Dear design office,

We run restaurants and want a human-shaped serving robot that greets guests, drives from the kitchen to their table, turns its face to them, speaks, and offers a dish on a tray held in front of it. Staff will choose the table on its chest screen. We need 60 robots a year.

The tray must carry 5 kg on a flat area of at least 230 x 230 mm. Its floor should be 550 to 750 mm high, and its front at least 200 mm ahead of the base, so that seated guests can reach it. The head should turn at least 50 degrees each way.

Gaps between chairs narrow to 700 mm, and the robot must turn round within a 1.2 m circle. It should stand no taller than 1,650 mm and weigh no more than 45 kg, so that two people can lift it over a step.

It should drive at 0.8 m/s, climb the 1 in 12 kitchen ramp even when freshly mopped, and cross dry door strips 5 mm high from standstill. Guests will bump it and lean on it. A 60 N push at shoulder height must not overturn it, nor must 100 N on the tray's front edge. It must stop for people in its way. A stop button must halt every drive, and the robot within 0.5 m on level floor.

It runs on 24 V for an eight-hour shift and recharges within eight hours, at a dock or by a plug. Our floors have a 30 mm magnetic guide strip with coded cards; the readers must hang 20 to 30 mm above them. We supply a 10-inch touch display, 232 x 150 x 12 mm, with a VESA 75 mount and M4 threads.

The builder is a small robot workshop. It cannot take on hardened production moulds, and two fitters assemble each robot by hand.

Regards,
Restaurant operations

## Design

**What the tray does to the robot**

The tray sets the hard load cases, because it hangs in front of the base. I estimate 48.5 kg for the robot, so 53.5 kg loaded, or about 525 N. A guest who leans on the front edge adds 100 N, 545 mm ahead of the base centre. The base can't simply grow to meet this. At 600 mm across it leaves 50 mm on each side of a 700 mm gap, and the robot needs that to follow its strip.

So the heavy things go low and to the rear. The 7.3 kg battery stands 156 mm behind the centre. With 5 kg on the tray, the centre of mass then lies about 46 mm ahead of the centre and 381 mm high.

**Turning among chairs**

A steered axle loses at once. With a 370 mm wheelbase and 45 degrees of lock, the tray's outer corner sweeps a circle of about 1.8 m. Two driven wheels that turn against each other spin the robot on the spot. Their axle lies 40 mm ahead of the centre, nearly under the loaded centre of mass, and the tray's corner then sweeps about 1.05 m. Four 75 mm castors stand as far out as they can swivel inside the trim.

Six wheels on a rigid base would leave the tyres hanging over any dip. Springs under the castors would cure that, but the tray would nod. I spring the driven wheels instead. Each carrier slides on two 12 mm posts in long ball bushes, 4 mm up and 10 mm down. Two springs at 1.47 N/mm, pressed 25 mm, give 74 N. With the module's own 35 N, each tyre carries about 108 N.

A 3 mm spring-steel leaf ties the two carriers. They rise and fall together freely, but must bend it when the body leans.

**Ramp, door strip and brakes**

The ramp pulls with 525 x 0.083 = 44 N. On a wet floor at a friction of 0.3, the tyres hold 2 x 108 x 0.3 = 65 N. With about 15 N of drag, each 150 mm wheel needs 59 x 0.075 / 2 = 2.2 N m. A 60 W motor with a 25:1 gearbox gives 3.8 N m, and 120 rpm makes 0.94 m/s.

A 5 mm strip asks about 114 N of push against the front castors. Dry tyres grip with 216 x 0.7 = 151 N, and the motors have 9 N m at peak. On a wet floor the robot can't do this from rest.

The brakes are spring-applied, so they hold without current: 0.1 x 25 = 2.5 N m a wheel, or 67 N at the floor. That exceeds the ramp's pull.

The gearbox shaft shouldn't carry the robot. A separate axle runs in two 6202 bearings, and the dished wheel brings the tyre's middle within 3.5 mm of the outer bearing's. If the whole robot stood on one tyre, that bearing would carry 525 x 24.5 / 21 = 610 N, against a static rating of about 3,700 N.

**Arms that only need to hold**

Driven shoulders would have to hold about 15 N m each all day with a loaded tray, and add motors to a robot that is already heavy. Both hands are tied to one tray, so the arms couldn't gesture anyway. I make them fixed: a bent 25 x 2 mm steel tube under thin covers.

If a guest leans on the tray's corner, the nearer arm takes 88% of that. With payload and tray, its tube bends with 100 x 0.88 x 0.56 + 78 x 0.39 / 2 = 64 N m. Its section modulus is 770 mm3, so the stress is 84 MPa, against 235 in S235. The brackets are 20 mm acetal. Their two M6 screws stand only 24 mm apart and see up to 1,530 N each, so steel sleeves spread that over a 10 mm hole, at 13 MPa; acetal yields at about 60.

**A mast inside, thin skins outside**

Shells that carried the shoulders would need close sizes and thick walls. A mast carries them instead: four 20 x 20 mm slotted profiles, 790 mm long and 56 mm apart. Eleven 2 mm plates and the main board's plate tie them into a box against twisting. Below it, turned pillars hold three decks apart. The bottom deck is 6 mm steel, because weight there keeps the robot upright.

The skins follow the volume. Skirt and trim are rotationally moulded in HDPE, which asks for rounded, closed bodies; a router opens them afterwards. Their size wanders, so the skirt's top slides on the uprights, and the waist band hangs from the mast instead of resting on it. Tray and service hatch are vacuum-formed ABS over simple tools. Torso, head and hands have wells, lips and bosses that would need moving cores in a mould, so they are sintered in nylon. Metal sheets are laser-cut, and round metal parts are turned.

**A head that turns with its cables inside**

The head weighs about 1.2 kg. To reach 60 degrees/s in 0.2 s it needs under 0.1 N m, while the servo and its 2:1 gears give 1.2 N m continuously. Cables set the size here: four of them pass an 18 mm bore, so the fixed spindle is 25 mm, and the head turns round it on two 6805 bearings. The controller stops at 65 degrees and a steel pin at 70.

**Power, stop and wiring**

Electronics, brakes and relays take about 42 W, and constant driving about 25 W. Eight hours need 67 x 8 = 536 Wh; the 24 V, 30 Ah pack holds 720 Wh. At 5 A it refills in six hours.

The stop button has two contacts, each feeding one of two relays in series. Either cuts wheels and neck, and the computer stays on. A second button lifts the brakes from its own cells, so staff can push away a dead robot.

One loom climbs inside the mast. Motor leads hang in loops for the suspension, and the tray sensors' lead runs inside the left arm. Computer, drivers, sensors, castors and gearmotors are bought.

**Building and reaching things again**

The two lower decks come first, then each wheel module, built on the bench and put in from below with its posts. Next come the mast on its top deck, the skirt with its trim and sensors, the upper tie plates, the arms and torso, the tray, the screen and the head. The battery goes in last from below, and is plugged in through the rear hatch. Main board, fuses and drivers are reached there too. Changing the battery needs trestles; I accept that for a low centre of mass.

**Check against the brief**

- Payload and tray: met. 5 kg; flat area about 262 x 283 mm against 230 x 230; floor 656 mm high, within 550 to 750; front 245 mm ahead of the base against 200.
- Head turn: met, 65 degrees each way against 50.
- Width, height and turning circle: met, at 600 mm, 1,494 mm and about 1.05 m, against 700, 1,650 and 1.2.
- Mass: missed. About 48.5 kg against 45. Much of the excess is low steel that resists tipping, so lifting needs a third person. The middle deck is aluminium, which saves about 2.7 kg against steel but lets the rear castors lift about 12% sooner, at 113 N on the tray's edge; where 3.5 kg more can go without adding to that has to be worked out.
- Speed: met, 0.94 m/s against 0.8.
- Wet ramp: to be tested. On the slope the tyres hold 65 N against 59 N of pull and drag. Below a friction of 0.27 they slip, and need a grippier tread. At its foot they drop 7 mm, and the soft springs leave each tyre 108 - 7 x 2 x 1.47 = 87 N, so both hold 52 N against some 42 N. Springs twice as stiff would leave only 40 N, and the robot couldn't start there from rest. At its crest they need 7 mm upward and have 4, so one pair of castors lifts briefly and the tray nods. A coded card therefore has the controller cross the crest at 0.2 m/s.
- Door strip: met by calculation when dry, with the castors trailing. With them turned aside it is to be tested.
- Push of 60 N: not shown. Pushed forward, the rear castors lift at about 37 N. Two skids at the front catch the robot after 8 to 9 degrees, and with these alone I estimate 65 N to overturn it from the worst direction. Castors and trim leave them hardly any room to move, so two more hang outside the front castors and two at the rear. A hard shove still fells it, and a held 60 N may: past 37 N the robot gathers speed before the skids touch. Skids that touch sooner, or a longer footing, have to be worked out before the test.
- 100 N on the tray's edge: met. With the load in the edge's middle, the rear castors stay down to about 113 N. At a corner, 100 N may lift one of them, but the robot still stands. An adult's full weight would tip it. A label on the tray's front warns guests not to sit or hang on it, but the hazard stays open: the tray needs a mount that gives way first.
- Stopping: met on the level, 0.35 m by the brakes alone. Up to 0.5 m that leaves 0.16 s for relays and brakes to drop, more than such small ones take. Down the ramp they would need about 1.0 m from full speed, so a coded card has the controller slow to 0.5 m/s there, and they need 0.3 m. All drives are cut.
- People in its way: missed. Five ultrasonic pairs and the cameras watch for them; there is no bumper switch or stair sensor, so it must keep to its strip. Contact strips on trim and tray edge must open the stop button's circuit, and a sensor must see a step 0.35 m ahead of the castors, plus what the robot rolls before its brakes bite. How the strips fit the robot's width and share the tray's front with the label, how their leads join the stop circuit, and where the sensor sees the floor past the tray have to be worked out.
- Shift and charging: met by calculation, with about 180 Wh to spare and six hours at dock or plug.
- Floor readers and display: met. The readers hang 26 mm up, within 20 to 30, and the display has its VESA 75 plate.
- Greeting, speech and choice of table: speakers, microphone and touch display are drawn; the software isn't shown and has to be written.
- Workshop: no hardened moulds; soft aluminium ones will do for 60 robots a year. The two fitters' hours per robot have to be worked out.

One more weakness: the tray is held by slender arms. I estimate that 30 N sideways moves its edge 9 mm, so the controller starts every turn gently, for the sake of full glasses.

Not yet in the model that follows:

- Contact strips, step sensor, a tray mount that gives way first, and skids that touch sooner or a longer footing: no release before these.
- Less weight: a test robot can go without, the series can't.

design.py (build123d, millimetres) builds the pieces and their assembly, and ends with product, the parts list, where each made piece names the folder of its shop programs. Its other words: bodies: what moves as one, the first standing still; joins: how the copies of a body hold; joints: a tree, each at 0 in the pose drawn; stops: copies that meet at the end of a range; couples: gears, screws, belts and cables; rolls: how it runs on the floor; springs: their two ends; cables: drawn only; order: each copy with the way it comes from, and how far; show: about six seconds of the product at work; along: threaded on before the wire is fixed; carries: the load of its use; yearly: how many are made in a year; spec: the ratings, loads, sizes and flows of such a product; drives: what moves each axis; tools: tool points with their payload. Part 1 of 5:

FILE: design.py
"""Wheeled humanoid serving robot. It faces -x, its left side is -y, and its base is centred on x = 0."""
import functools
import math

from build123d import *


# ---------------------------------------------------------------- outer sizes
WALL = 2.2  # printed shells
ROTO_WALL = 4  # skirt and trim
SEAM = 0.2  # between two shells

# Rows of a body: height, front x, back x, half width.
SKIRT_ROWS = [(74, -292, 292, 292), (130, -288, 288, 288), (185, -285, 280, 283), (245, -283, 258, 270), (305, -280, 230, 254), (385, -268, 186, 226),
              (465, -243, 140, 190), (545, -206, 100, 152), (625, -168, 71, 119), (685, -136, 54, 94), (755, -109, 43, 75)]
SKIRT_EDGE = 9
TRIM_Z, TRIM_R, TRIM_CREST_R = 33, 300, 291
WAVES, WAVE_LOW, WAVE_HIGH = 8, 125, 181
POD_Z, POD_D, POD_PROUD = 110, 58, 2.2
POD_ANGLES = (180, 225, 135, 315, 45)  # from +x
POD_WINDOW, POD_PITCH = (14, 11), 20

TORSO_ROWS = [(675, -148, 62, 104), (720, -129, 55, 91), (770, -113, 50, 82), (830, -107, 48, 78), (885, -111, 49, 84), (935, -117, 57, 102), (990, -118, 76, 123),
              (1040, -114, 100, 139), (1090, -108, 116, 146), (1130, -98, 124, 143), (1170, -74, 125, 131), (1205, -40, 119, 113)]
HEM_FRONT, HEM_BACK = 682, 728  # lower edge of the waist band
WAIST_SEAM_Z = 850  # behind the screen and the forearms
NECKLINE = ((-180, 1096), (-120, 1135), (-30, 1179), (40, 1196), (150, 1196))  # side view of the torso's top
NECKLINE_EDGE, RIM_T, RIM_BEVEL = 6, 4, 3
COLLAR_X, COLLAR_A, COLLAR_B = 19, 90, 98
NECK_X, NECK_D, NECK_TOP = 29, 70, 1232

SHOULDER_X, SHOULDER_Y, SHOULDER_Z, SHOULDER_R = 15, 174, 1110, 51
SOCKET_Y, SOCKET_R = 158, 52
SOCKET_HOLE_R, CAP_NECK_R, CAP_FLANGE, CAP_BORE_R = 45, 44.2, (47.5, 2), 42.5  # the socket's end wall holds the cap by its flange
YOKE_Y, YOKE_R, YOKE_RISE = 147, 55, 7  # the step over each socket
ARM_Y, ELBOW_Z, UPPER_ARM_D = 188, 882, 50
ELBOW_R, CUFF_R, CUFF_H = 32, 27.5, 30
FOREARM_R, WRIST_X, WRIST_R = (26, 23), -104, 24
FOREARM_RING_X, FOREARM_RING_D, RING_GROOVE = -50, 20, (1.2, 0.8)  # a round seam on each side; its width and depth
# Rows of the hand: distance from the wrist, inner side, outer side, half height.
HAND_ROWS = [(18, -19, 19, 19), (40, -22, 20, 22), (62, -30, 23, 33), (90, -38, 25, 41), (116, -38, 23, 38), (134, -35, 18, 31), (147, -32, 10, 22)]
THUMB_ROOT, THUMB_TIP, THUMB_R = (-11, 11, 50), (-17, 41, 86), (14, 10)  # outward, up and forward from the wrist

HEAD_Z, HEAD_R = 1354, 134
CROWN_CENTRE, CROWN_R = (17, 0, -25), 165
CROWN_PLAN = [(-103, -15, 11), (-30, -35, 150), (108, -35, 22), (108, 35, 22), (-30, 35, 150), (-103, 15, 11)]
CROWN_LENS_X, CROWN_LENS_Z = -100, 100
EYE_SIZE, EYE_SPREAD, EYE_RISE = (46, 66), 20, 7  # degrees from straight ahead
MOUTH_OUTLINE, MOUTH_DROP = [(-21, 5, 1.5), (0, -7, 20), (21, 5, 1.5), (0, 3, 60)], 31
CHIN_SLOT_X, CHIN_SLOT = -56, (26, 10)  # a vent ahead of the neck
EAR_Y, EAR_R, EAR_RING_W, EAR_TOP, EAR_MOUTH_R, EAR_GRILLE_R = 114, 70, 6, 123, 43, 26

SCREEN_X, SCREEN_Z, SCREEN_LEAN = -170, 945, 20
SCREEN_OUTLINE = [(-141, -116, 12), (0, -138, 700), (141, -116, 12), (141, 135, 30), (0, 112, 330), (-141, 135, 30)]
SCREEN_SIDE = [(-300, 1100), (-78, 1100), (-108, 862, 10), (-200, 808), (-300, 808)]  # its back and underside
SCREEN_EDGE = 7
BEZEL_SIZE, BEZEL_R, BEZEL_T, WINDOW_SIZE = (264, 188), 12, 3, (208, 138)
SCREEN_LENS_V, SCREEN_KEY_U, SCREEN_KEY = 81, 122, (8, 22)

BRACKET_Y, BRACKET_T, BRACKET_EDGE = 142, 20, 5
BRACKET_OUTLINE = [(-180, 930, 12), (-268, 915, 24), (-252, 792, 85), (-400, 719, 400), (-522, 688, 50), (-554, 637, 15), (-203, 637, 14), (-236, 768, 30), (-180, 828, 20)]
BRACKET_WINDOW = [(-268, 756, 6.5), (-345, 708, 300), (-421, 683, 8), (-418, 663, 8), (-240, 663, 8)]
GRIP_X = (-205, -229)  # the two screws in each hand
TRAY_Z, TRAY_FRONT, TRAY_BACK, TRAY_LOW, TRAY_LIP = 656, -545, -212, 637, 666
BAR_PLAN, BAR_Z = [(-342, -110, 5), (-342, 110, 5), (-368, 110, 8), (-398, 0, 200), (-368, -110, 8)], 567
BAR_LENS_Z, BAR_SLOT_Y, BAR_SLOT_Z, BAR_SLOT = 584, 93, 602, (10, 36)

# ---------------------------------------------------------------- chassis
DECK_Z, DECK_T, DECK_R, MID_T, PLATE_T = 68, 6, 289, 4, 5
EDGE_BREAK = 0.4  # chamfer on the bottom deck's rim and wells and round the roll leaf, where hands and leads pass
AXLE_X = -40  # the tyres stand under the loaded robot's centre of mass
PILLAR_D, PILLAR_L = 16, 126
M6_BLIND, M4_BLIND = (18, 14), (13, 10)  # depth of the hole and of its thread
DECK_TOP = DECK_Z + DECK_T
MID_Z = DECK_TOP + PILLAR_L
MID_TOP = MID_Z + MID_T
TOP_Z = MID_TOP + PILLAR_L
TOP_TOP = TOP_Z + PLATE_T
MID_R, MID_FRONT, MID_W, TOP_SIZE = 245, -154, 380, 236
MAST_X, MAST_PITCH, PROFILE, MAST_TOP = -38, 56, 20, 1125
SLOT_W, SLOT_LIP, SLOT_DEEP = 5.2, 1.8, 6.5  # 20 x 20 profile, slot 5
MAST_HALF = (MAST_PITCH + PROFILE) / 2
MAST_FRONT, MAST_BACK = MAST_X - MAST_HALF, MAST_X + MAST_HALF
SIDES, NAMES = (-1, 1), ("left", "right")


def polar(r, degrees):
    return r * math.cos(math.radians(degrees)), r * math.sin(math.radians(degrees))


def four(dx, dy, x=0, y=0):
    """The corners of a rectangle dx by dy about (x, y)."""
    return [(x + i * dx / 2, y + j * dy / 2) for j in SIDES for i in SIDES]


def ring_of(count, pitch_circle, first=45):
    return [polar(pitch_circle / 2, first + 360 * k / count) for k in range(count)]


UPRIGHTS = four(MAST_PITCH, MAST_PITCH, MAST_X)
LOWER_PILLARS, UPPER_PILLARS = four(200, 214, -12), four(200, 200, MAST_X)
CASTOR_R, CASTOR_ANGLES = 231, (-154, -45, 154, 45)  # as far out as they can swivel inside the trim
CASTORS = [polar(CASTOR_R, a) for a in CASTOR_ANGLES]
CASTOR_WELL, BRIDGE_T, BRIDGE_W, BRIDGE_CORNER, BRIDGE_LEG, BRIDGE_HALF, BRIDGE_SCREWS = 100, 4, 50, 6, 44, 71, four(124, 28)  # each hangs from a bridge over a hole in the deck
SKIDS, SKID_D, SKID_GAP, SKID_NOSE, SKID_GRIP, SKID_COUNTERBORE = [(-262, s * 46) for s in SIDES] + [polar(276, a) for a in (-139, -30, 139, 30)], 24, 12, 5, 22.5, 13  # they catch the robot if someone leans on the tray or pushes it
SKIRT_MOUTH_R, SKIRT_SCREWS, INSERT_HOLE = 268, ring_of(6, 552, 0), 5
GROMMET_D, FRONT_GROMMET, DOCK_GROMMET_D, DOCK_GROMMET = 30, (-168, 24), 14, (249, 62)
MID_GROMMETS = [(AXLE_X, s * 105) for s in SIDES]
MID_NOTCH_X, MID_NOTCH_W = 192, 140  # behind the hatch: a hand reaches the battery's sockets here
STRIP_SENSOR_X, STRIP_SENSOR_PITCH, CARD_READER_X, CARD_READER_PITCH, SENSOR_DROP = -135, 150, -222, 80, 25
FLOOR_SCREWS = [(STRIP_SENSOR_X, s * STRIP_SENSOR_PITCH / 2) for s in SIDES] + [(CARD_READER_X + s * CARD_READER_PITCH / 2, 0) for s in SIDES]
BATTERY_X, BATTERY_SIZE, BATTERY_WELL, BOX_T, BOX_W, BOX_HALF = 156, (155, 170, 160), (161, 173), 2, 96, 102
PAD_X, PAD_SIZE, PAD_T, PAD_SQUEEZE = 135, (64, 150), 5, 1.5
BATTERY_Z, BOX_SCREWS = MID_Z - PAD_T + PAD_SQUEEZE - BATTERY_SIZE[2], four(188, 64, BATTERY_X)

# Wheel module: z runs outward along the axle from the gearbox's face, y is up.
WHEEL_D, TYRE_W, RIM_D, TRACK = 150, 36, 138, 430
RIM_GROOVE, RIM_GROOVE_PITCH = (4, 1.5), 16  # two grooves key the tyre: width, depth
CARRIER_T, CARRIER_HALF, CARRIER_LOW, CARRIER_HIGH, TONGUE_HALF, TONGUE_L = 25, 64, 8, 68, 33, 35
POST_PITCH, POST_D, POST_L, POST_END, POST_CLIP, POST_FLATS = 100, 12, 145, 16, 127, (10, 7)
DROOP, BUMP, STOP_T = 10, 4, 5  # a tyre follows a dip far, but soon props a body that leans on it
POST_GUIDE, POST_PASSAGE = POST_D + 0.3, POST_D + 1  # its hole in the middle deck, and those in carrier and cover
FOOT_SIZE, FOOT_TOE, FOOT_SCREWS, FOOT_HOLE = (56, 44, 4), 12, [(34, s * 14) for s in SIDES], 6  # the holes let a post find its bush
BUSH_D, BUSH_L, BUSH_GROOVE, BUSH_SPAN, BUSH_SEAT = 21, 57, (1.3, 20), 46, 57.1  # linear ball bush LM12L
BUSH_COVER, BUSH_COVER_SCREWS = (2 * CARRIER_HALF, 28, 2), ring_of(2, 40, 0)
POST_RELIEF, POST_GROOVE, HOUSING_GROOVE, SPINDLE_GROOVE = (2.5, 6.2), (1.1, 11.5), (1.6, 37), (1.3, 23.9)  # width, diameter
SPRING_D, SPRING_WIRE, SPRING_FREE, SPRING_COILS, RETAINER_T, RETAINER_BORE = 26, 2, 69, 8, 6, 12.2
LEAF_W, LEAF_T, LEAF_HOLE, LEAF_SCREW_PITCH, M5_BLIND = 60, 3, 6, 14, (12, 9)  # ties the carriers: 11 N for each mm that one stands above the other
GEARBOX_D, GEARBOX_PILOT, GEARBOX_SHAFT, GEARBOX_SCREWS, GEARMOTOR_L = 60, 40, 12, ring_of(4, 52), (48, 52, 25, 16)  # gearbox, motor, brake, encoder
AXLE_D, AXLE_SEAT, AXLE_BEARING_W, SPACER_L, SPACER_D = 15, 35, 11, 10, 20  # bearing 6202
SOCKET_D, SOCKET_START, SOCKET_DEEP, SOCKET_RELIEF = 25, 5, 20.5, (2.5, 16.4)  # the broach runs out in the relief: width, diameter
HOUSING_D, HOUSING_FLANGE_D, HOUSING_FLANGE_T, HOUSING_SPIGOT = 42, 66, 6, 4
BEARING_Z = (32, 32 + AXLE_BEARING_W + SPACER_L)
CLIP_Z = BEARING_Z[1] + AXLE_BEARING_W
HOUSING_END = CLIP_Z + 4
WEB_Z, WEB_T, HUB_L, HUB_D, RIM_T_WHEEL = CLIP_Z + SPACER_L, 6, 16, 30, 4
WHEEL_HOLES, WHEEL_HOLE_D = ring_of(6, 82, 0), 24
AXLE_END, KEY_Z, KEY_L = WEB_Z + HUB_L - 0.5, WEB_Z + 8, 12
MOTOR_KEY, WHEEL_KEY = (14.5, 16, 4, 3.5), (KEY_Z, KEY_L, 5, 4.5)  # DIN 6885 keys in their shafts: middle, length, width, floor
SOCKET_KEYWAY, HUB_KEYWAY = (4, 7.8), (5, 9.8)  # DIN 6885 hub keyways, both closed: width, roof
TYRE_Z = WEB_Z + WEB_T - TYRE_W / 2
CARRIER_Y = TRACK / 2 - TYRE_Z
POST_Y = CARRIER_Y + CARRIER_T / 2
POSTS = four(POST_PITCH, 2 * POST_Y, AXLE_X)
FEET = [Pos(x, y, DECK_Z - FOOT_SIZE[2]) * Rot(0, 0, 180 * (x < AXLE_X)) for x, y in POSTS]
SPRING_Z, RETAINER_TOP = WHEEL_D / 2 + CARRIER_HIGH + BUSH_COVER[2], DECK_Z + POST_CLIP
SPRING_L = RETAINER_TOP - RETAINER_T - SPRING_Z
RETAINER_L = RETAINER_TOP - (SPRING_Z + BUMP + STOP_T)
# The whole module comes out downward through this well. Rows: half width, and the y at which it begins.
WHEEL_WELL = [(TONGUE_HALF + 4, 8), (CARRIER_HALF + 4, CARRIER_Y - 5), (WHEEL_D / 2 + 7, TRACK / 2 - 24), (HUB_D / 2 + 5, TRACK / 2 + 24), (0, TRACK / 2 + 40)]

# On the middle deck, behind the hatch: x, y, turn, distance between the two screws.
DRIVERS, RELAYS = [(100, -150, 0, 112), (100, 150, 180, 112)], [(20, -30, 90, 40), (20, 30, 90, 40)]
FUSES = [(150, y, 0, 56) for y in (52, 78, 104)]  # main, main board, drive rail's branch
GUARD, JUNCTION, BREAKER, BUS, CELLS = (150, 18, 0, 56), (150, -18, 0, 56), (150, -52, 0, 60), (85, 10, 90, 116), (150, -90, 0, 68)
MODULE_SCREWS = [(x + u, y + v) for x, y, turn, pitch in (*DRIVERS, *RELAYS, *FUSES, GUARD, JUNCTION, BREAKER, BUS, CELLS) for u, v in ring_of(2, pitch, turn)]
# The main board stands on the mast's back and faces the hatch: its x points down.
BOARD_T, BOARD_CORNER, MAIN_SIZE, MAIN_LIFT = 1.6, 3, (140, 150), 8
MAIN_HOLES, PLUG_H = four(130, 140), 7
BOARD_PLATE, BOARD_PLATE_WINDOW, BOARD_PLATE_SCREWS = (152, 156, 4), (70, 100), four(100, MAST_PITCH)
MAIN_Z = TOP_TOP + BOARD_PLATE[0] / 2
MAIN_PLUGS = {"head": (-61, 44), "card": (-62, 18), "strip": (-62, -4), "pods": (-62, -40), "supply": (61, 48), "computer": (62, 22), "relays": (62, -2), "stop": (62, -22), "servo": (62, -50),
              "release": (36, 66), "charger": (-40, -67),
              **{f"{side} {name}": (x, s * 67) for side, s in zip(NAMES, SIDES) for name, x in (("driver", -20), ("encoder", 0), ("brake", 17))}}

# ---------------------------------------------------------------- body frame and shell fixings
SKIRT_TOP = SKIRT_ROWS[-1][0]
WAIST_OPENING, BAND_OPENING, WAIST_FLANGE_T = (79, 3.5), (88, 6.5), 3  # size and corner radius; the skirt's top slides on the uprights
TAB_Z = SKIRT_TOP + 12  # the skirt's height may stray by 7 either way
TAB_T, TAB_W, TAB_CORNER, TAB_RISE, TAB_OUT, TAB_SCREW_RISE = 2, 70, 6, 34, 21, 22
WAIST_SCREWS = four(32, 104, MAST_X)
TIE_SIZE, TIE_T, TIE_CORNER, TIE_SCREWS = (72, 106), 2, 4, four(MAST_PITCH, 90)  # plates that tie the uprights into a box against twisting
TIE_LOW_Z, TIE_MID_Z, TIE_HIGH_Z, TIE_SIDE_Z = 465, 650, 825, 860  # their middles; the highest on the sides stand above the waist tabs
TUBE_D, TUBE_WALL, ARM_BEND_R, CHEEK_T = 25, 2, 38, 4
CHEEK_OUTLINE = [(MAST_FRONT, 1032, 6), (MAST_BACK, 1032, 10), (38, 1090, 20), (38, 1132, 14), (-12, 1132, 6), (-22, MAST_TOP, 6), (MAST_FRONT, MAST_TOP, 8)]
NECK_EAR_X = -30  # up to here the neck plate stands out over the cheeks, and so sets the shoulders' height
CHEEK_SCREWS = four(MAST_PITCH, 40, MAST_X, 1065)
BLOCK_Y, BLOCK_W, BLOCK_H, BLOCK_OUT, BLOCK_SEAT, SLIT = 156, 48, 44, 20, 14, 1.6
BLOCK_IN = ARM_Y - BLOCK_Y
BLOCK_LIP_Y, BLOCK_LIP_W, BLOCK_LIP_T, BLOCK_LIP_H = UPPER_ARM_D / 2 + SEAM, 22, 5, 6  # holds the upper arm's top where the cap's slot is open
FLANGE_T, FLANGE_SCREWS = 6, four(36, 30)
ARM_PINS, ARM_PIN, ARM_PIN_OUT, ARM_PIN_TIGHT, ARM_PIN_FREE = [(0, 0), (-18, 0)], (6, 28), 4, 5.97, 6.02  # both enter the flange; the first also sets the tube's height and swing
PLUG_X, PLUG_END, PLUG_SPIGOT, PLUG_FLAT, PLUG_SLOT = -150, -237, 15, 10, (-171, -191)
SLEEVE_L = ARM_Y - PLUG_FLAT - BRACKET_Y - BRACKET_T
GRIP_SUNK, GRIP_COUNTERBORE, GRIP_HOLE, SLEEVE_D, SLEEVE_BORE, WASHER_T = 8, 13, 10, 15, 6.4, 1.6
SLEEVE_SPIGOT = BRACKET_T - GRIP_SUNK - 0.05
FOREARM_SADDLE, FOREARM_SEAT, CUFF_LEDGE, UPPER_ARM_WALL = -60, 3, 22, 1.5
FOREARM_SCREWS = [(10, -10), *[(FOREARM_SADDLE, s * 17.5) for s in SIDES]]  # x and z from the elbow
UPPER_ARM_L = SHOULDER_Z - BLOCK_H / 2 - 3 - ELBOW_Z - CUFF_LEDGE
CABLE_WAY = [(PLUG_SLOT[1], ELBOW_Z), (PLUG_SLOT[1], 833, 30), (-250, 772, 30), (-222, 657)]  # in the left bracket's inner face
WAY_W, WAY_DEEP, STRIP_W, STRIP_T, STRIP_GRIP, WAY_EXIT = 5, 8, 8, 3, 0.8, (-222, 645)
TRAY_WALL, TRAY_GAP, TRAY_PLATE_X, TRAY_PLATE_T, TRAY_PLATE_CORNER = 2.5, 0.5, (-506, -250), 2, 2
TRAY_PLATE_Z = TRAY_Z - TRAY_WALL - TRAY_PLATE_T
TRAY_LEAN, WARNING_SIZE, WARNING_Z = 0.07, (200, 14, 0.3), 646.5  # the slant of the tray's front, and the label on it
TRAY_SCREWS = [(x, 645) for x in (-486, -378, -270)]
RAIL_SIZE, RAIL_HOLE, RAIL_STUDS = (20, 15, 2), 5, four(164, 260, -378)
SPLITTER_SIZE, SPLITTER_Y, SPLITTER_Z, BAR_NOTCH = (10, 30, 20), -30, 606, (10, 14)
BAR_STUDS, BAR_EAR_T = [(-332, -70), (-332, 70), (-401, 0)], 5
CHEST_SCREWS = [(s * MAST_PITCH / 2, z) for z in (905, 1020) for s in SIDES]
BACK_SCREWS = [(s * MAST_PITCH / 2, z) for z in (905, 1070) for s in SIDES]
SCREEN_SCREWS = [(x, s * y, z) for x, y, z in ((-102, 55, 890), (-88, 97, 1000)) for s in SIDES]
SCREEN_BOSS_L, CHEST_HOLE_Z = 10, 935
SCREEN_GAP, SCREEN_OPENING, SCREEN_OPENING_Z = 0.5, (80, 120, 25), 965  # air between the housing's back and the chest; width, height and corner radius of the opening in that back
COMPUTER_Z, COMPUTER_SIZE, COMPUTER_PITCH = 989, (32, 96, 80), 98
COMPUTER_SCREWS = four(MAST_PITCH, COMPUTER_PITCH, 0, COMPUTER_Z)
PORT_X, PORT_H = 14, 4
COMPUTER_PORTS = {"supply": (-12, -1), "display": (-2, -1), "screen camera": (7, -1), "key": (15, -1), "sensor bar": (-26, 1), "battery": (-12, 1), "crown camera": (0, 1), "sound": (9, 1)}  # y, below or on top
COVER_Z, COVER_SIZE, COVER_VENTS = 1005, (100, 96), 7
COVER_SCREWS = [(x, s * 40, COVER_Z + dz) for x, dz in ((52, -38), (88, 38)) for s in SIDES]
STOP_X, STOP_Z, RELEASE_X, RELEASE_Y = 121, 1095, 114, 52
DISPLAY_SIZE, DISPLAY_PLATE, DISPLAY_SCREWS, VESA = (232, 150, 12), (250, 96, 2), four(242, 70), four(75, 75)  # VESA 75
DISPLAY_BACK = BEZEL_T + SEAM + DISPLAY_SIZE[2]
POD_HOLE, POD_SCREW_X, POD_BOSS_L, SENSOR_HOLE, PANEL_HOLE = 48, 17, 6.2, 22, 48
TRANSDUCER_D, TRANSDUCER_PLAY, TRANSDUCER_SEAT = 16, 0.6, 20  # the play takes up the scatter of the two heads' distance, and the glue fills it
PANEL_SIZE, PANEL_Z, PANEL_T, PANEL_FLOOR = (140, 112), 91, 3, 294
PANEL_PORTS, PANEL_SCREWS = [(-32, 112), (32, 112)], four(114, 86, 0, PANEL_Z)  # main switch, charging socket
HATCH_Z, HATCH_LEAN, HATCH_LAP, HATCH_REACH, HATCH_HALF_H, HATCH_HALVES = 362, 30, 18, 110, 162, (142, 86)  # half the opening's width at its foot and at its top
HATCH_T, HATCH_SEAT, HATCH_CUT = 2.65, 2.7, (46, 4)  # 3 mm sheet as formed, at its crown and under the washers; it is sawn off so far under its crown, at this slant
HATCH_OUTLINE = [(-HATCH_HALVES[0], -HATCH_HALF_H, 25), (HATCH_HALVES[0], -HATCH_HALF_H, 25), (HATCH_HALVES[1], HATCH_HALF_H, 20), (-HATCH_HALVES[1], HATCH_HALF_H, 20)]
HATCH_SCREWS = [(s * (sum(HATCH_HALVES) + HATCH_LAP + (HATCH_HALVES[1] - HATCH_HALVES[0]) * v / HATCH_HALF_H) / 2, v) for s in SIDES for v in (-135, 0, 135)]
CONTACT_X, CONTACT_SIZE, CONTACT_Z, CONTACT_PITCH = 303.5, (12, 80, 8), (44, 59), 56  # the upper bar's sleeves stay clear of the steel deck
CONTACT_SCREWS = [(s * CONTACT_PITCH / 2, z) for z in CONTACT_Z for s in SIDES]
CONTACT_SLEEVE_D, CONTACT_SLEEVE_HOLE, CONTACT_FLANGE, WAVE_WASHER_T = 7, 7.5, (11, 13), 0.5
CONTACT_SEAT, CONTACT_RING, CONTACT_RING_GAP, CONTACT_WINDOW = (13, 4), (7, 2), 1.5, 30  # a seat's diameter and the panel's thickness there; an O-ring's bore and cord; the hole in the trim

# ---------------------------------------------------------------- neck and head
NECK_PLATE_T = 8
NECK_Z = MAST_TOP + NECK_PLATE_T
SPINDLE_D, SPINDLE_SHOULDER, SPINDLE_SHANK, SPINDLE_BORE, SPINDLE_PILOT, SPINDLE_FLANGE, SPINDLE_SCREWS = 25, 28, 36, 18, 24, (56, 6), ring_of(4, 46)
PILOT_L, STOP_PIN_D, STOP_PIN_HOLE, DIMPLE = 3, 8, 7.97, (4.2, 1)  # a dimple's diameter and depth
NECK_SEAT, NECK_BEARING_W, NECK_SPACER_L, NECK_BEARING_Z = 37, 7, 30, 1200  # bearing 6805
HUB_OD, HUB_LIP, HUB_APRON, HUB_SCREWS = 50, 8, 10, ring_of(4, 43.5)
HUB_TOP = NECK_BEARING_Z + 2 * NECK_BEARING_W + NECK_SPACER_L
NECK_RANGE, NECK_STOP, STOP_PIN_Z = 65, 70, NECK_BEARING_Z - HUB_LIP - HUB_APRON / 2
MODULE, GEAR_TEETH, PINION_TEETH, BACKLASH = 1, 40, 20, 0.08
GEAR_NOSE, GEAR_W, GEAR_HUB, GEAR_HUB_D, PINION_W, SPLINE_D, SPLINE_ROOT, SPLINE_DEEP = 6, 8, 8, 34, 9.4, 5.9, 5.3, 3.3
GEAR_TOP = HUB_TOP + GEAR_NOSE + GEAR_W + GEAR_HUB
SPINDLE_TOP = GEAR_TOP + 4
SERVO_X = MODULE * (GEAR_TEETH + PINION_TEETH) / 2
SERVO_AXIS, SERVO_LIFT = 10.1, 23
SERVO_SCREWS = four(10, 49.5, SERVO_X, -SERVO_AXIS)
FRAME_T, FRAME_HALF, FRAME_W, FRAME_FRONT_H, FRAME_BACK_H, FRAME_HOLE = 2, 52, 84, 82, 52, 33
FRAME_Z = HUB_TOP - HEAD_Z  # the sizes from here on are from the head's centre
FACE_SCREWS, HEAD_BACK_SCREWS, TEMPLE_SCREWS = [(s * 30, -38) for s in SIDES], [(s * 28, -68) for s in SIDES], [(s * 62, 86) for s in SIDES]
HEAD_MOUTH_R, EAR_HOLE_R = 37, 56
EAR_KEY_W, EAR_KEY_R = 6, 58.5  # keeps the ear from turning and winding up its speaker's lead
CROWN_PEGS, PEG_D, MAGNET_D, MAGNET_T = [(-45, 119), (55, 126)], 12, 8, 3  # x and z of each peg's end
HEAD_BOARD_Z, HEAD_BOARD_SIZE, HEAD_BOARD_LIFT, ACCESS_HOLE = -74, (76, 50), 6, 7
HEAD_BOARD_HOLES = [(s * x, y) for x, y in ((26, -21), (34, 21)) for s in SIDES]
HEAD_PLUGS = {"supply": (-9, 18), "sound": (9, 18), "eye 1": (-23, 18), "eye 2": (23, 18), "speaker 1": (-32, 0), "speaker 2": (32, 0), "microphone": (16, -19)}
EYE_BOARD_R, EYE_BOARD_SIZE, EYE_BOARD_HOLES = 116, (24, 46), [(0, s * 18) for s in SIDES]
SPEAKER_D, SPEAKER_Y, MOUTH_DEEP, MICROPHONE_R, MICROPHONE_D, MICROPHONE_H = 57, 111, 7, 131.5, 4, 1.5

# ---------------------------------------------------------------- catalogue units
CASTOR_D = 75  # wheel diameter
CASTOR_W = 25  # tread width
CASTOR_H = 100  # height from the floor to the head's top
CASTOR_OFF = 24  # axle's distance from the swivel axis
CASTOR_HEAD = 44  # swivel head diameter
CASTOR_CUP = 5  # height of the head's fixed cup
CASTOR_T = 2.5  # sheet thickness of the fork
CASTOR_KING = 12  # diameter of the king pin
CASTOR_STEM = 10  # stem diameter
CASTOR_STEML = 25  # stem length above the head
CASTOR_HUB = 29  # room between the fork's legs, the hub's length
CASTOR_AXLE = 8  # axle diameter

RELEASE_BARREL = 19  # barrel thread, major diameter
RELEASE_HEAD = 22  # head diameter
RELEASE_HEAD_H = 2  # head height
RELEASE_BUTTON = 14.5  # button diameter
RELEASE_RAISE = 0.3  # how far the button stands above the head
RELEASE_TRAVEL = 2.5  # button travel
RELEASE_THREAD_L = 16  # threaded length behind the panel's front
RELEASE_DEPTH = 30  # depth behind the panel's front, without the tabs
RELEASE_TAB_PITCH = 4.75  # between its three tabs
RELEASE_TAB_L = 7  # tab length
RELEASE_NUT = 22  # nut across flats
RELEASE_PANEL = 2  # panel thickness for which the nut is drawn

SLOT_NUT_THREAD = 4  # thread diameter
SLOT_NUT_L = 11.5  # length along the groove
SLOT_NUT_W = 8  # width under the lips
SLOT_NUT_B = 3.7  # thickness under the lips
SLOT_NUT_EDGE = 2.4  # height of the upright sides, above the bevels
SLOT_NUT_NECK = 4.8  # width of the rib that stands in the opening
SLOT_NUT_RIB = 0.8  # height of that rib
SLOT_NUT_END = 4  # from the thread's axis to the near end
SLOT_NUT_BALL = 2  # diameter of the sprung ball
SLOT_NUT_OUT = 0.8  # the ball stands out, pressed in by the groove's floor

RING_TERMINAL_HOLE = 4.3  # hole in the ring
RING_TERMINAL_B = 8.5  # ring's outer diameter
RING_TERMINAL_T = 0.8  # ring thickness
RING_TERMINAL_F = 7.8  # from the stud's axis to the sleeve
RING_TERMINAL_H = 10.5  # sleeve length
RING_TERMINAL_BARREL = 4.0  # barrel's outer diameter; its bore is BARREL - 2 T
RING_TERMINAL_BARRELL = 4.8  # barrel length
RING_TERMINAL_SLEEVE = 4.9  # sleeve diameter before crimping

EMERGENCY_STOP_D = 22  # threaded body in the hole
EMERGENCY_STOP_COLLAR = 29.5  # collar diameter
EMERGENCY_STOP_COLLAR_H = 11  # collar height
EMERGENCY_STOP_HEAD = 40  # mushroom head diameter
EMERGENCY_STOP_HEAD_H = 19  # head height
EMERGENCY_STOP_RISE = 39  # head's top above the panel, without a key
EMERGENCY_STOP_TRAVEL = 5  # travel to the latch
EMERGENCY_STOP_KEY_D = 0  # lock barrel in the head, 0 for twist release
EMERGENCY_STOP_PANEL = 2  # panel thickness that it is drawn for
EMERGENCY_STOP_MAX_PANEL = 5  # thickest panel
EMERGENCY_STOP_NUT = 29  # fixing ring diameter
EMERGENCY_STOP_NUT_H = 6  # fixing ring height
EMERGENCY_STOP_DEEP = 47  # depth behind the panel's front, without solder tabs
EMERGENCY_STOP_BLOCK_W = 10  # width of one contact block
EMERGENCY_STOP_BLOCK_L = 38  # length of the contact blocks
EMERGENCY_STOP_BLOCKS = 2  # contact blocks side by side
EMERGENCY_STOP_SCREW = 5.5  # head of a terminal screw, turned from behind (0: solder tabs)
EMERGENCY_STOP_TERM_W = 0  # solder tab's width (0: screw terminals)
EMERGENCY_STOP_TERM_T = 0  # solder tab's thickness
EMERGENCY_STOP_TERM_L = 0  # solder tab's length

# ---------------------------------------------------------------- helpers
UP = (Align.CENTER, Align.CENTER, Align.MIN)
DOWN = (Align.CENTER, Align.CENTER, Align.MAX)
CUT, KEEP = Mode.SUBTRACT, Mode.INTERSECT
X, Y, Z = Vector(1, 0, 0), Vector(0, 1, 0), Vector(0, 0, 1)
CLEARANCE = {3: 3.4, 4: 4.5, 5: 5.5, 6: 6.6, 8: 8.5, 10: 10.5}
PITCH = {3: 0.5, 4: 0.7, 5: 0.8, 6: 1, 8: 1.25, 10: 1.5}
CLINCH_HOLE, STANDOFF_HOLE = 5.4, 4.2  # for self-clinching M4 nuts and M3 standoffs


def at(point, way=Z):
    """A place whose z axis points that way."""
    return Plane(point, z_dir=way).location


def rod(a, b, d):
    """A cylinder from point a to point b."""
    return Solid.make_cylinder(d / 2, (Vector(b) - Vector(a)).length, Plane(a, z_dir=Vector(b) - Vector(a)))


def block(xs, ys, zs):
    """A box between two values on each axis."""
    return Solid.make_box(*(abs(v[1] - v[0]) for v in (xs, ys, zs)), Plane((min(xs), min(ys), min(zs))))


def ball(centre, r, axis=Y, seam=-Z):
    return Solid.make_sphere(r, Plane(centre, seam, axis))


def blind_hole(mouth, way, d, deep, thread_deep=0):
    """A drilled hole with its point; with thread_deep, d is the thread's diameter."""
    core = (d - PITCH[d] if thread_deep else d) / 2
    wide = [(d / 2, 0), (d / 2, thread_deep), (core, thread_deep)] if thread_deep else [(core, 0)]
    section = Plane.XZ * rounded([(0, 0), *wide, (core, deep), (0, deep + core / math.tan(math.radians(59)))])
    return at(mouth, way) * Solid.revolve(section, 360, Axis.Z)


def rounded(corners, closed=True):
    """Lines through the corners (x, y, radius), each corner rounded: a face, or a wire if it is open."""
    points, edges, ends = [Vector(c[0], c[1]) for c in corners], [], []
    for k, p in enumerate(points):
        r = corners[k][2] if len(corners[k]) > 2 else 0
        if r:
            a, b = (points[k - 1] - p).normalized(), (points[(k + 1) % len(points)] - p).normalized()
            half = math.radians(a.get_angle(b)) / 2
            ends.append((p + a * (r / math.tan(half)), p + (a + b).normalized() * (r / math.sin(half) - r), p + b * (r / math.tan(half))))
        else:
            ends.append((p, p, p))
    for k, (first, middle, last) in enumerate(ends):
        if first != last:
            edges.append(Edge.make_three_point_arc(first, middle, last))
        if (closed or k + 1 < len(ends)) and (last - ends[(k + 1) % len(ends)][0]).length > 1e-6:
            edges.append(Edge.make_line(last, ends[(k + 1) % len(ends)][0]))
    if not closed:
        return Wire(edges)
    face = Face(Wire(edges))
    return face if face.normal_at().Z > 0 else -face


def beside(corners, distance, closed=True):
    """The same corners moved to the left of their lines; the radii follow."""
    points, moved = [Vector(c[0], c[1]) for c in corners], []
    for k, p in enumerate(points):
        before = (p - points[k - 1]).normalized() if closed or k else None
        after = (points[(k + 1) % len(points)] - p).normalized() if closed or k + 1 < len(points) else before
        before = after if before is None else before
        q = p + Z.cross(before + after) * (distance / (1 + before.dot(after)))
        r = corners[k][2] if len(corners[k]) > 2 else 0
        moved.append((q.X, q.Y, max(r - math.copysign(1, before.cross(after).Z) * distance, 0) if r else 0))
    return moved


def band(line, width):
    """A strip of that width along an open line of corners."""
    return rounded(beside(line, width / 2, False) + beside(line, -width / 2, False)[::-1])


def side_prism(corners, half=400):
    """The side view (x, z, radius), drawn right through."""
    return Solid.extrude(Plane.XZ.offset(-half) * rounded(corners), (0, -2 * half, 0))


def turned(section):
    """A body of revolution about z from its half section (r, z, radius)."""
    with BuildPart() as body:
        with BuildSketch(Plane.XZ):
            add(rounded(section))
        revolve(axis=Axis.Z)
    return body.part


def folded(line, t, width, corner=4):
    """Sheet bent along a middle line (x, z) with an inside radius of one thickness, its four corners rounded."""
    with BuildPart() as sheet:
        with BuildSketch(Plane.XZ):
            add(band([line[0], *[(*p, 1.5 * t) for p in line[1:-1]], line[-1]], t))
        extrude(amount=width / 2, both=True)
        tips = [Vector(x, s * width / 2, z) for x, z in (line[0], line[-1]) for s in SIDES]
        fillet([e for e in sheet.edges() if any((e.center() - tip).length < 0.01 for tip in tips)], corner)
    return sheet.part


def holes(points, d):
    """Round holes in the sketch that is being drawn."""
    with Locations(*points):
        Circle(d / 2, mode=CUT)


def sleeve(outside, bore, length):
    with BuildPart() as tube:
        Cylinder(outside / 2, length, align=UP)
        Hole(bore / 2)
    return tube.part


def row_at(rows, z):
    """The row at height z, on smooth curves through the given rows."""
    k = max(0, min(len(rows) - 2, sum(r[0] <= z for r in rows) - 1))
    slope = lambda j, i: (rows[min(j + 1, len(rows) - 1)][i] - rows[max(j - 1, 0)][i]) / (rows[min(j + 1, len(rows) - 1)][0] - rows[max(j - 1, 0)][0])
    h = rows[k + 1][0] - rows[k][0]
    t = (z - rows[k][0]) / h
    return [(1 + 2 * t) * (1 - t) ** 2 * rows[k][i] + t * (1 - t) ** 2 * h * slope(k, i) + t * t * (3 - 2 * t) * rows[k + 1][i] + t * t * (t - 1) * h * slope(k + 1, i) for i in (1, 2, 3)]


def oval(rows, z, wall=0.0, height=None):
    """A body's section at height z, less a wall that is measured square to its surface."""
    thick = [wall * math.hypot(1, (b - a) / 2) for a, b in zip(row_at(rows, z - 1), row_at(rows, z + 1))]
    front, back, half = (v + way * t for v, t, way in zip(row_at(rows, z), thick, (1, -1, -1)))
    points = [((front + back) / 2 + c * (back - front) / 2, s * half, z if height is None else height) for c, s in ring_of(16, 2, 0)]
    return Wire([Edge.make_spline(points, periodic=True, parameters=list(range(17)))])


def oval_body(rows, wall, low, high, sections):
    """A smooth solid along z through oval sections; with a wall, the room inside it."""
    return Solid.make_loft([oval(rows, low + (high - low) * k / (sections - 1), wall) for k in range(sections)])


def gear_outline(teeth):
    """Involute spur gear, 20 degrees, with a tooth on +x; the teeth run a little past the blank."""
    pitch_r = MODULE * teeth / 2
    base, tip, root = pitch_r * math.cos(math.radians(20)), pitch_r + 1.05 * MODULE, pitch_r - 1.25 * MODULE
    involute = lambda r: math.sqrt(max((r / base) ** 2 - 1, 0)) - math.acos(min(base / r, 1))
    half = lambda r: math.degrees((math.pi * MODULE / 2 - BACKLASH) / 2 / pitch_r + involute(pitch_r) - involute(r))
    edges = []
    for k in range(teeth):
        a, step = 360 * k / teeth, 360 / teeth
        for s in SIDES:
            edges.append(Edge.make_three_point_arc(*[polar(r, a + s * half(r)) for r in (root, pitch_r, tip)]))
        edges.append(Edge.make_three_point_arc(*[polar(tip, a + s * half(tip)) for s in (-1, 0, 1)]))
        edges.append(Edge.make_three_point_arc(*[polar(root, b) for b in (a + half(root), a + step / 2, a + step - half(root))]))
    return Face(Wire(edges))


# ---------------------------------------------------------------- the skin, from which the shells are cut
SCREEN = Plane((SCREEN_X, 0, SCREEN_Z), -Y, (-math.cos(math.radians(SCREEN_LEAN)), 0, math.sin(math.radians(SCREEN_LEAN))))
TRIM_SLOPE = (TRIM_R - TRIM_CREST_R) / (WAVE_HIGH - TRIM_Z)


@functools.cache
def skirt_body(wall=0.0):
    with BuildPart() as body:
        add(oval_body(SKIRT_ROWS, wall, DECK_TOP + wall, SKIRT_TOP - wall, 15))
        fillet([f.outer_wire().edge() for f in body.faces().filter_by(GeomType.PLANE)], SKIRT_EDGE - wall)
    return body.part


def trim_radius(z):
    return TRIM_R - TRIM_SLOPE * (z - TRIM_Z)


def trim_cone(inset=0.0, low=TRIM_Z - 5, high=WAVE_HIGH + 15):
    return Solid.make_cone(trim_radius(low) - inset, trim_radius(high) - inset, high - low, Plane((0, 0, low), (*polar(1, 112.5), 0), Z))


def wave_height(degrees):
    return (WAVE_HIGH + WAVE_LOW) / 2 + (WAVE_HIGH - WAVE_LOW) / 2 * math.cos(math.radians(WAVES * degrees))


def pod_plane(degrees):
    """On the trim's surface at a pod, with z pointing out."""
    return Plane((*polar(trim_radius(POD_Z), degrees), POD_Z), (*polar(1, degrees + 90), 0), (*polar(1, degrees), TRIM_SLOPE))


def port_holes(in_trim):
    """The holes for the pods and the charge panel, in the trim or in the skirt behind it: start, way, diameter."""
    each = [(0, 0, POD_HOLE)] if in_trim else [(u * s, v * s, d) for u, v, d in ((0, POD_PITCH / 2, SENSOR_HOLE), (POD_SCREW_X, 0, CLEARANCE[3])) for s in SIDES]
    pods = [(p.from_local_coords((u, v, 1)), -p.z_dir, d) for p in map(pod_plane, POD_ANGLES) for u, v, d in each]
    return pods + [(Vector(TRIM_R - 2, y, z), -X, PANEL_HOLE) for y, z in PANEL_PORTS]


def port_cutters(in_trim):
    return [rod(start - way * 4, start + way * 24, d) for start, way, d in port_holes(in_trim)]


@functools.cache
def under_neckline(drop=0.0):
    line = [(x, z - drop) for x, z in NECKLINE]
    with BuildPart() as room:
        with BuildSketch(Plane.XZ):
            with BuildLine():
                Spline(*line)
                Polyline(line[-1], (line[-1][0], 600), (line[0][0], 600), line[0])
            make_face()
        extrude(amount=200, both=True)
    return room.part


@functools.cache
def torso_loft(wall=0.0):
    return oval_body(TORSO_ROWS, wall, TORSO_ROWS[0][0], TORSO_ROWS[-1][0], 15)


@functools.cache
def torso_body(wall=0.0):
    """Torso with its neckline, and a socket and a yoke at each shoulder."""
    with BuildPart() as body:
        add(torso_loft(wall))
        add(under_neckline(RIM_T if wall else 0), mode=KEEP)
        fillet([e for e in body.edges() if e.bounding_box().min.Z > SHOULDER_Z], NECKLINE_EDGE - wall)
        for r, half, rise, edge in ((YOKE_R - wall, YOKE_Y - wall, YOKE_RISE, 5 - wall), (SOCKET_R - wall, SOCKET_Y - wall, 0, 1.5)):
            add(Plane((SHOULDER_X, 0, SHOULDER_Z + rise), -Z, Y) * turned([(0, -half), (r, -half, edge), (r, half, edge), (0, half)]))
    return body.part


@functools.cache
def torso_shell():
    with BuildPart() as shell:
        add(torso_body())
        add(torso_body(WALL), mode=CUT)
        add(block((-200, 200), (-200, 200), (600, WAIST_SEAM_Z + SEAM)), mode=CUT)
        add([rod((SHOULDER_X, s * (SOCKET_Y - 2 * WALL), SHOULDER_Z), (SHOULDER_X, s * (SOCKET_Y + 1), SHOULDER_Z), 2 * SOCKET_HOLE_R) for s in SIDES], mode=CUT)
        with BuildSketch(Plane.XY.offset(SHOULDER_Z + 35)):
            with Locations((COLLAR_X, 0)):
                Ellipse(COLLAR_A, COLLAR_B)
        extrude(amount=100, mode=CUT)
        rim = next(f for f in shell.faces().filter_by(GeomType.EXTRUSION) if abs(f.bounding_box().size.Y - 2 * COLLAR_B) < 1)
        chamfer([e for e in rim.edges() if not under_neckline(1).is_inside(e @ 0.5)], RIM_BEVEL)  # the neckline slopes down to the collar
    return shell.part


def torso_slice(ahead, behind):
    """What lies between two distances from the seam of chest and back, which leans through the shoulders' axis."""
    waist_x = sum(row_at(TORSO_ROWS, WAIST_SEAM_Z)[:2]) / 2
    x = lambda z: waist_x + (SHOULDER_X - waist_x) * (z - WAIST_SEAM_Z) / (SHOULDER_Z - WAIST_SEAM_Z)
    return side_prism([(x(800) + ahead, 800), (x(800) + behind, 800), (x(1250) + behind, 1250), (x(1250) + ahead, 1250)])


@functools.cache
def head_body(wall=0.0):
    """Ball of the head, with the fin under the crown and a flat at each ear."""
    with BuildPart() as body:
        with BuildSketch(Plane.XY.offset(HEAD_R / 2)):
            add(rounded(beside(CROWN_PLAN, 1 + wall)))
        extrude(amount=HEAD_R)
        add(ball(CROWN_CENTRE, CROWN_R - WALL - wall), mode=KEEP)
        add(ball((0, 0, 0), HEAD_R - wall))
        add(block((-200, 200), (-EAR_Y + wall, EAR_Y - wall), (-200, 200)), mode=KEEP)
    return body.part


@functools.cache
def head_shell():
    with BuildPart() as shell:
        add(head_body())
        add(head_body(WALL), mode=CUT)
        add([rod(-Y * HEAD_R, Y * HEAD_R, 2 * EAR_HOLE_R), rod(-Z * HEAD_R * 0.8, -Z * (HEAD_R + 1), 2 * HEAD_MOUTH_R)], mode=CUT)
    return shell.part


def on_face(spread, rise):
    """A plane through the head's centre whose z looks out through the face."""
    flat, up = polar(1, rise)
    way = Vector(*polar(flat, 180 - spread), up)
    return Plane((0, 0, 0), Z.cross(way), way)


def forearm_body(wall=0.0):
    """Elbow, cuff and forearm, about the elbow's centre."""
    with BuildPart() as body:
        add(ball((0, 0, 0), ELBOW_R - wall, Y, X - Z))
        add(Solid.make_cylinder(CUFF_R - wall, CUFF_H + wall, Plane.XY))
        add(Solid.make_cone(FOREARM_R[0] - wall, FOREARM_R[1] - wall, SHOULDER_X - WRIST_X - SEAM + wall, Plane((0, 0, 0), -Z, -X)))
    return body.part


def hand_body(wall=0.0):
    """Wrist ball, mitt and thumb of the left hand, along z from the wrist; the side at -x lies against the bracket."""
    root, tip = (r - wall for r in THUMB_R)
    way = Vector(THUMB_TIP) - Vector(THUMB_ROOT)
    with BuildPart() as body:
        add(oval_body(HAND_ROWS, wall, HAND_ROWS[0][0], HAND_ROWS[-1][0] - wall, 11))
        fillet(body.faces().sort_by(Axis.Z)[-1].edges(), 9 - wall)
        add(ball((0, 0, 10), WRIST_R - wall, Z, Y))
        add(Plane(THUMB_ROOT, X.cross(way), way) * turned([(0, 0), (root, 0), (tip, way.length + tip, tip - 1), (0, way.length + tip)]))
        add(block((BRACKET_Y + BRACKET_T - ARM_Y + wall, 99), (-99, 99), (wall, 200)), mode=KEEP)
    return body.part


@functools.cache
def screen_body(wall=0.0):
    with BuildPart() as body:
        with BuildSketch(SCREEN.offset(-wall)):
            add(rounded(beside(SCREEN_OUTLINE, wall)))
        extrude(amount=-160)
        fillet(body.faces().sort_by(Axis(SCREEN.origin, SCREEN.z_dir))[-1].edges(), SCREEN_EDGE - wall)
        add(side_prism(beside(SCREEN_SIDE, -wall)), mode=KEEP)
    return body.part


# ---------------------------------------------------------------- chassis
BRIDGES = [Pos(*p, DECK_TOP) * Rot(0, 0, a + 90) for p, a in zip(CASTORS, CASTOR_ANGLES)]

BRIDGE_TAPS = [tuple((bridge * Pos(*p)).position)[:2] for bridge in BRIDGES for p in BRIDGE_SCREWS]
FOOT_TAPS = [tuple((foot * Pos(*p)).position)[:2] for foot in FEET for p in FOOT_SCREWS]
BOTTOM_DECK_TAPS = {4: BOX_SCREWS + FLOOR_SCREWS, 5: FOOT_TAPS, 6: BRIDGE_TAPS + SKIDS}
MIDDLE_DECK_TAPS = {4: MODULE_SCREWS}


def bottom_deck_blank():
    with BuildPart() as deck:
        with BuildSketch():
            Circle(DECK_R)
            half = [(x, y, 6) for (x, start), (_, end) in zip(WHEEL_WELL, WHEEL_WELL[1:]) for y in (start, end)]
            with Locations((AXLE_X, 0)), PolarLocations(0, 2):  # a well for each motor and wheel
                add(rounded(half + [(-x, y, r) for x, y, r in half[::-1]]), mode=CUT)
            with Locations((BATTERY_X, 0)):
                RectangleRounded(*BATTERY_WELL, 3, mode=CUT)
            holes(CASTORS, CASTOR_WELL)  # air comes in here too
            holes([FRONT_GROMMET], GROMMET_D)
            holes([DOCK_GROMMET], DOCK_GROMMET_D)
            holes(LOWER_PILLARS, CLEARANCE[6])
            holes(SKIRT_SCREWS, CLEARANCE[4])
            for d, points in BOTTOM_DECK_TAPS.items():
                holes(points, d)
        extrude(amount=DECK_T)
    return deck.part


def deck_wells(face):
    """The openings for wheel modules, castors and battery in a face of the bottom deck."""
    return face.inner_wires().filter_by(lambda wire: wire.bounding_box().size.X > 2 * GROMMET_D)


def make_bottom_deck():
    with BuildPart() as deck:
        add(bottom_deck_blank())
        chamfer([e for face in deck.faces().filter_by(Plane.XY) for wire in (face.outer_wire(), *deck_wells(face)) for e in wire.edges()], EDGE_BREAK)
    return deck.part


def make_middle_deck():
    with BuildPart() as deck:
        with BuildSketch() as sketch:
            Circle(MID_R)
            with Locations((MID_FRONT, 0)):
                Rectangle(2 * MID_R, MID_W, align=(Align.MIN, Align.CENTER), mode=KEEP)
            with Locations((MID_NOTCH_X, 0)):
                Rectangle(MID_R, MID_NOTCH_W, align=(Align.MIN, Align.CENTER), mode=CUT)
            fillet(sketch.vertices().filter_by(lambda v: abs(v.Y) > 1), 10)
            holes(MID_GROMMETS, GROMMET_D)
            holes(POSTS, POST_GUIDE)
            holes(LOWER_PILLARS + UPPER_PILLARS, CLEARANCE[6])
            for d, points in MIDDLE_DECK_TAPS.items():
                holes(points, d)
        extrude(amount=MID_T)
    return deck.part


def make_top_deck():
    with BuildPart() as deck:
        with BuildSketch():
            with Locations((MAST_X, 0)):
                RectangleRounded(TOP_SIZE, TOP_SIZE, 18)
            holes([(MAST_X, 0)], GROMMET_D)
            holes(UPPER_PILLARS, CLEARANCE[6])
            holes(UPRIGHTS, CLEARANCE[5])
        extrude(amount=PLATE_T)
    return deck.part


def make_pillar():
    r = PILLAR_D / 2
    with BuildPart() as pillar:
        add(turned([(0, 0), (r - 0.5, 0), (r, 0.5), (r, PILLAR_L - 0.5), (r - 0.5, PILLAR_L), (0, PILLAR_L)]))
        add([blind_hole((0, 0, z), way, 6, *M6_BLIND) for z, way in ((0, Z), (PILLAR_L, -Z))], mode=CUT)
    return pillar.part


def top_hat(leg, half, rise, t):
    """The middle line of a sheet with two feet on z = 0, whose top lies so much higher."""
    return [(-half, t / 2), (-leg, t / 2), (-leg, rise + t / 2), (leg, rise + t / 2), (leg, t / 2), (half, t / 2)]


BRIDGE_LINE = top_hat(BRIDGE_LEG, BRIDGE_HALF, CASTOR_H - DECK_TOP, BRIDGE_T)
BOX_LINE = top_hat((BATTERY_SIZE[0] + BOX_T + 1) / 2, BOX_HALF, DECK_Z - BATTERY_Z, BOX_T)
BOX_HOLES = [(x - BATTERY_X, y) for x, y in BOX_SCREWS]
SKID_L = DECK_Z - SKID_GAP


def make_castor_bridge():
    with BuildPart() as bridge:
        add(folded(BRIDGE_LINE, BRIDGE_T, BRIDGE_W, BRIDGE_CORNER))
        Hole(CLEARANCE[CASTOR_STEM] / 2)
        with Locations(*BRIDGE_SCREWS):
            Hole(CLEARANCE[6] / 2)
    return bridge.part


def make_skid():
    """z = 0 lies against the deck."""
    bore, well, r = CLEARANCE[6] / 2, SKID_COUNTERBORE / 2, SKID_D / 2
    return turned([(bore, 0), (r, 0), (r, SKID_L, SKID_NOSE), (well, SKID_L), (well, SKID_GRIP), (bore, SKID_GRIP)])


def make_battery_box():
    """Its two feet are screwed up against the deck: it presses the battery onto a pad under the middle deck, and lets it out downward."""
    with BuildPart() as box:
        add(folded(BOX_LINE, BOX_T, BOX_W))
        with Locations(*BOX_HOLES):
            Hole(CLEARANCE[4] / 2)
    return box.part


def make_battery_pad():
    with BuildPart() as pad:
        with BuildSketch():
            RectangleRounded(*PAD_SIZE, 5)
        extrude(amount=PAD_T)
    return pad.part


def make_board_plate():
    with BuildPart() as plate:
        with BuildSketch():
            RectangleRounded(*BOARD_PLATE[:2], 6)
            RectangleRounded(*BOARD_PLATE_WINDOW, 8, mode=CUT)
            holes(BOARD_PLATE_SCREWS, CLEARANCE[4])
            holes(MAIN_HOLES, 3)
        extrude(amount=BOARD_PLATE[2])
    return plate.part


def bare_board(size, screws, d=3.2):
    with BuildPart() as board:
        with BuildSketch():
            RectangleRounded(*size, BOARD_CORNER)
            holes(screws, d)
        extrude(amount=BOARD_T)
    return board.part


def make_main_board():
    return bare_board(MAIN_SIZE, MAIN_HOLES)


# ---------------------------------------------------------------- wheel module and suspension
CARRIER_OUTLINE = [(-TONGUE_HALF, -TONGUE_L, 20), (TONGUE_HALF, -TONGUE_L, 20), (TONGUE_HALF, CARRIER_LOW, 6.5), (CARRIER_HALF, CARRIER_LOW, 1),
                   (CARRIER_HALF, CARRIER_HIGH, 1), (-CARRIER_HALF, CARRIER_HIGH, 1), (-CARRIER_HALF, CARRIER_LOW, 1), (-TONGUE_HALF, CARRIER_LOW, 6.5)]
LEAD, PRESS = 0.5, 0.02  # lead-in chamfers; interference of a press fit
BUSH_SEATS = [Vector(s * POST_PITCH / 2, CARRIER_HIGH, CARRIER_T / 2) for s in SIDES]
LEAF_TAPS, LEAF_SCREWS = [Vector(s * LEAF_SCREW_PITCH / 2, -TONGUE_L, CARRIER_T / 2) for s in SIDES], four(LEAF_SCREW_PITCH, 2 * POST_Y)
LEAF_Z = WHEEL_D / 2 - TONGUE_L - LEAF_T
COVER_TAPS = [Vector(x, CARRIER_HIGH, CARRIER_T / 2) for x, _ in BUSH_COVER_SCREWS]


def make_carrier():
    with BuildPart() as carrier:
        with BuildSketch():
            add(rounded(CARRIER_OUTLINE))
            holes([(0, 0)], GEARBOX_PILOT)
            holes(GEARBOX_SCREWS, CLEARANCE[5])
        extrude(amount=CARRIER_T)
        add([rod(seat, seat - Y * BUSH_SEAT, BUSH_D) for seat in BUSH_SEATS], mode=CUT)  # H7
        chamfer([e for e in carrier.edges().filter_by(GeomType.CIRCLE) if e.is_closed and e.radius > 6 and not 1 < e.arc_center.Y < CARRIER_HIGH - 1], LEAD)
        add([rod(seat, seat - Y * CARRIER_HIGH, POST_PASSAGE) for seat in BUSH_SEATS], mode=CUT)
        add([blind_hole(mouth, -Y, 4, *M4_BLIND) for mouth in COVER_TAPS] + [blind_hole(mouth, Y, 5, *M5_BLIND) for mouth in LEAF_TAPS], mode=CUT)
    return carrier.part


def roll_leaf_blank():
    with BuildPart() as leaf:
        with BuildSketch():
            RectangleRounded(LEAF_W, 2 * (CARRIER_Y + CARRIER_T), 12)
            holes(LEAF_SCREWS, LEAF_HOLE)
        extrude(amount=LEAF_T)
    return leaf.part


def make_roll_leaf():
    """Screwed under both carriers: they rise and fall together freely, but must bend it when the body leans."""
    with BuildPart() as leaf:
        add(roll_leaf_blank())
        chamfer([e for face in leaf.faces().filter_by(Plane.XY) for e in face.outer_wire().edges()], EDGE_BREAK)
    return leaf.part


def make_bush_cover():
    """Keeps the two bushes in the carrier, and the springs stand on it."""
    with BuildPart() as cover:
        with BuildSketch():
            RectangleRounded(*BUSH_COVER[:2], 4)
            holes(ring_of(2, POST_PITCH, 0), POST_PASSAGE)
            holes(BUSH_COVER_SCREWS, CLEARANCE[4])
        extrude(amount=BUSH_COVER[2])
    return cover.part


def make_axle_housing():
    low, flange, seat = CARRIER_T - HOUSING_SPIGOT, CARRIER_T + HOUSING_FLANGE_T, (AXLE_SEAT - PRESS) / 2
    pilot, rim, body = GEARBOX_PILOT / 2 - 0.02, HOUSING_FLANGE_D / 2, HOUSING_D / 2
    with BuildPart() as housing:
        add(turned([(15, low), (pilot - LEAD, low), (pilot, low + LEAD), (pilot, CARRIER_T), (rim, CARRIER_T), (rim, flange), (body, flange), (body, HOUSING_END - LEAD), (body - LEAD, HOUSING_END),
                    (seat + LEAD, HOUSING_END), (seat, HOUSING_END - LEAD), (seat, BEARING_Z[0]), (15, BEARING_Z[0])]))
        add(rod((0, 0, CLIP_Z), (0, 0, CLIP_Z + HOUSING_GROOVE[0]), HOUSING_GROOVE[1]), mode=CUT)  # groove for a circlip DIN 472 35 x 1.5
        with Locations(*GEARBOX_SCREWS):
            Hole(CLEARANCE[5] / 2)
    return housing.part


def key_place(key):
    """The floor of a key's seat, on the +x side of a shaft along z."""
    return Plane((key[3], 0, key[0]), Z, X).location


def key_seat(key):
    with BuildPart() as seat:
        with BuildSketch(key_place(key)):
            SlotOverall(*key[1:3])
        extrude(amount=2 * key[2])
    return seat.part


KEYWAY_END = SOCKET_START + SOCKET_DEEP - SOCKET_RELIEF[0]
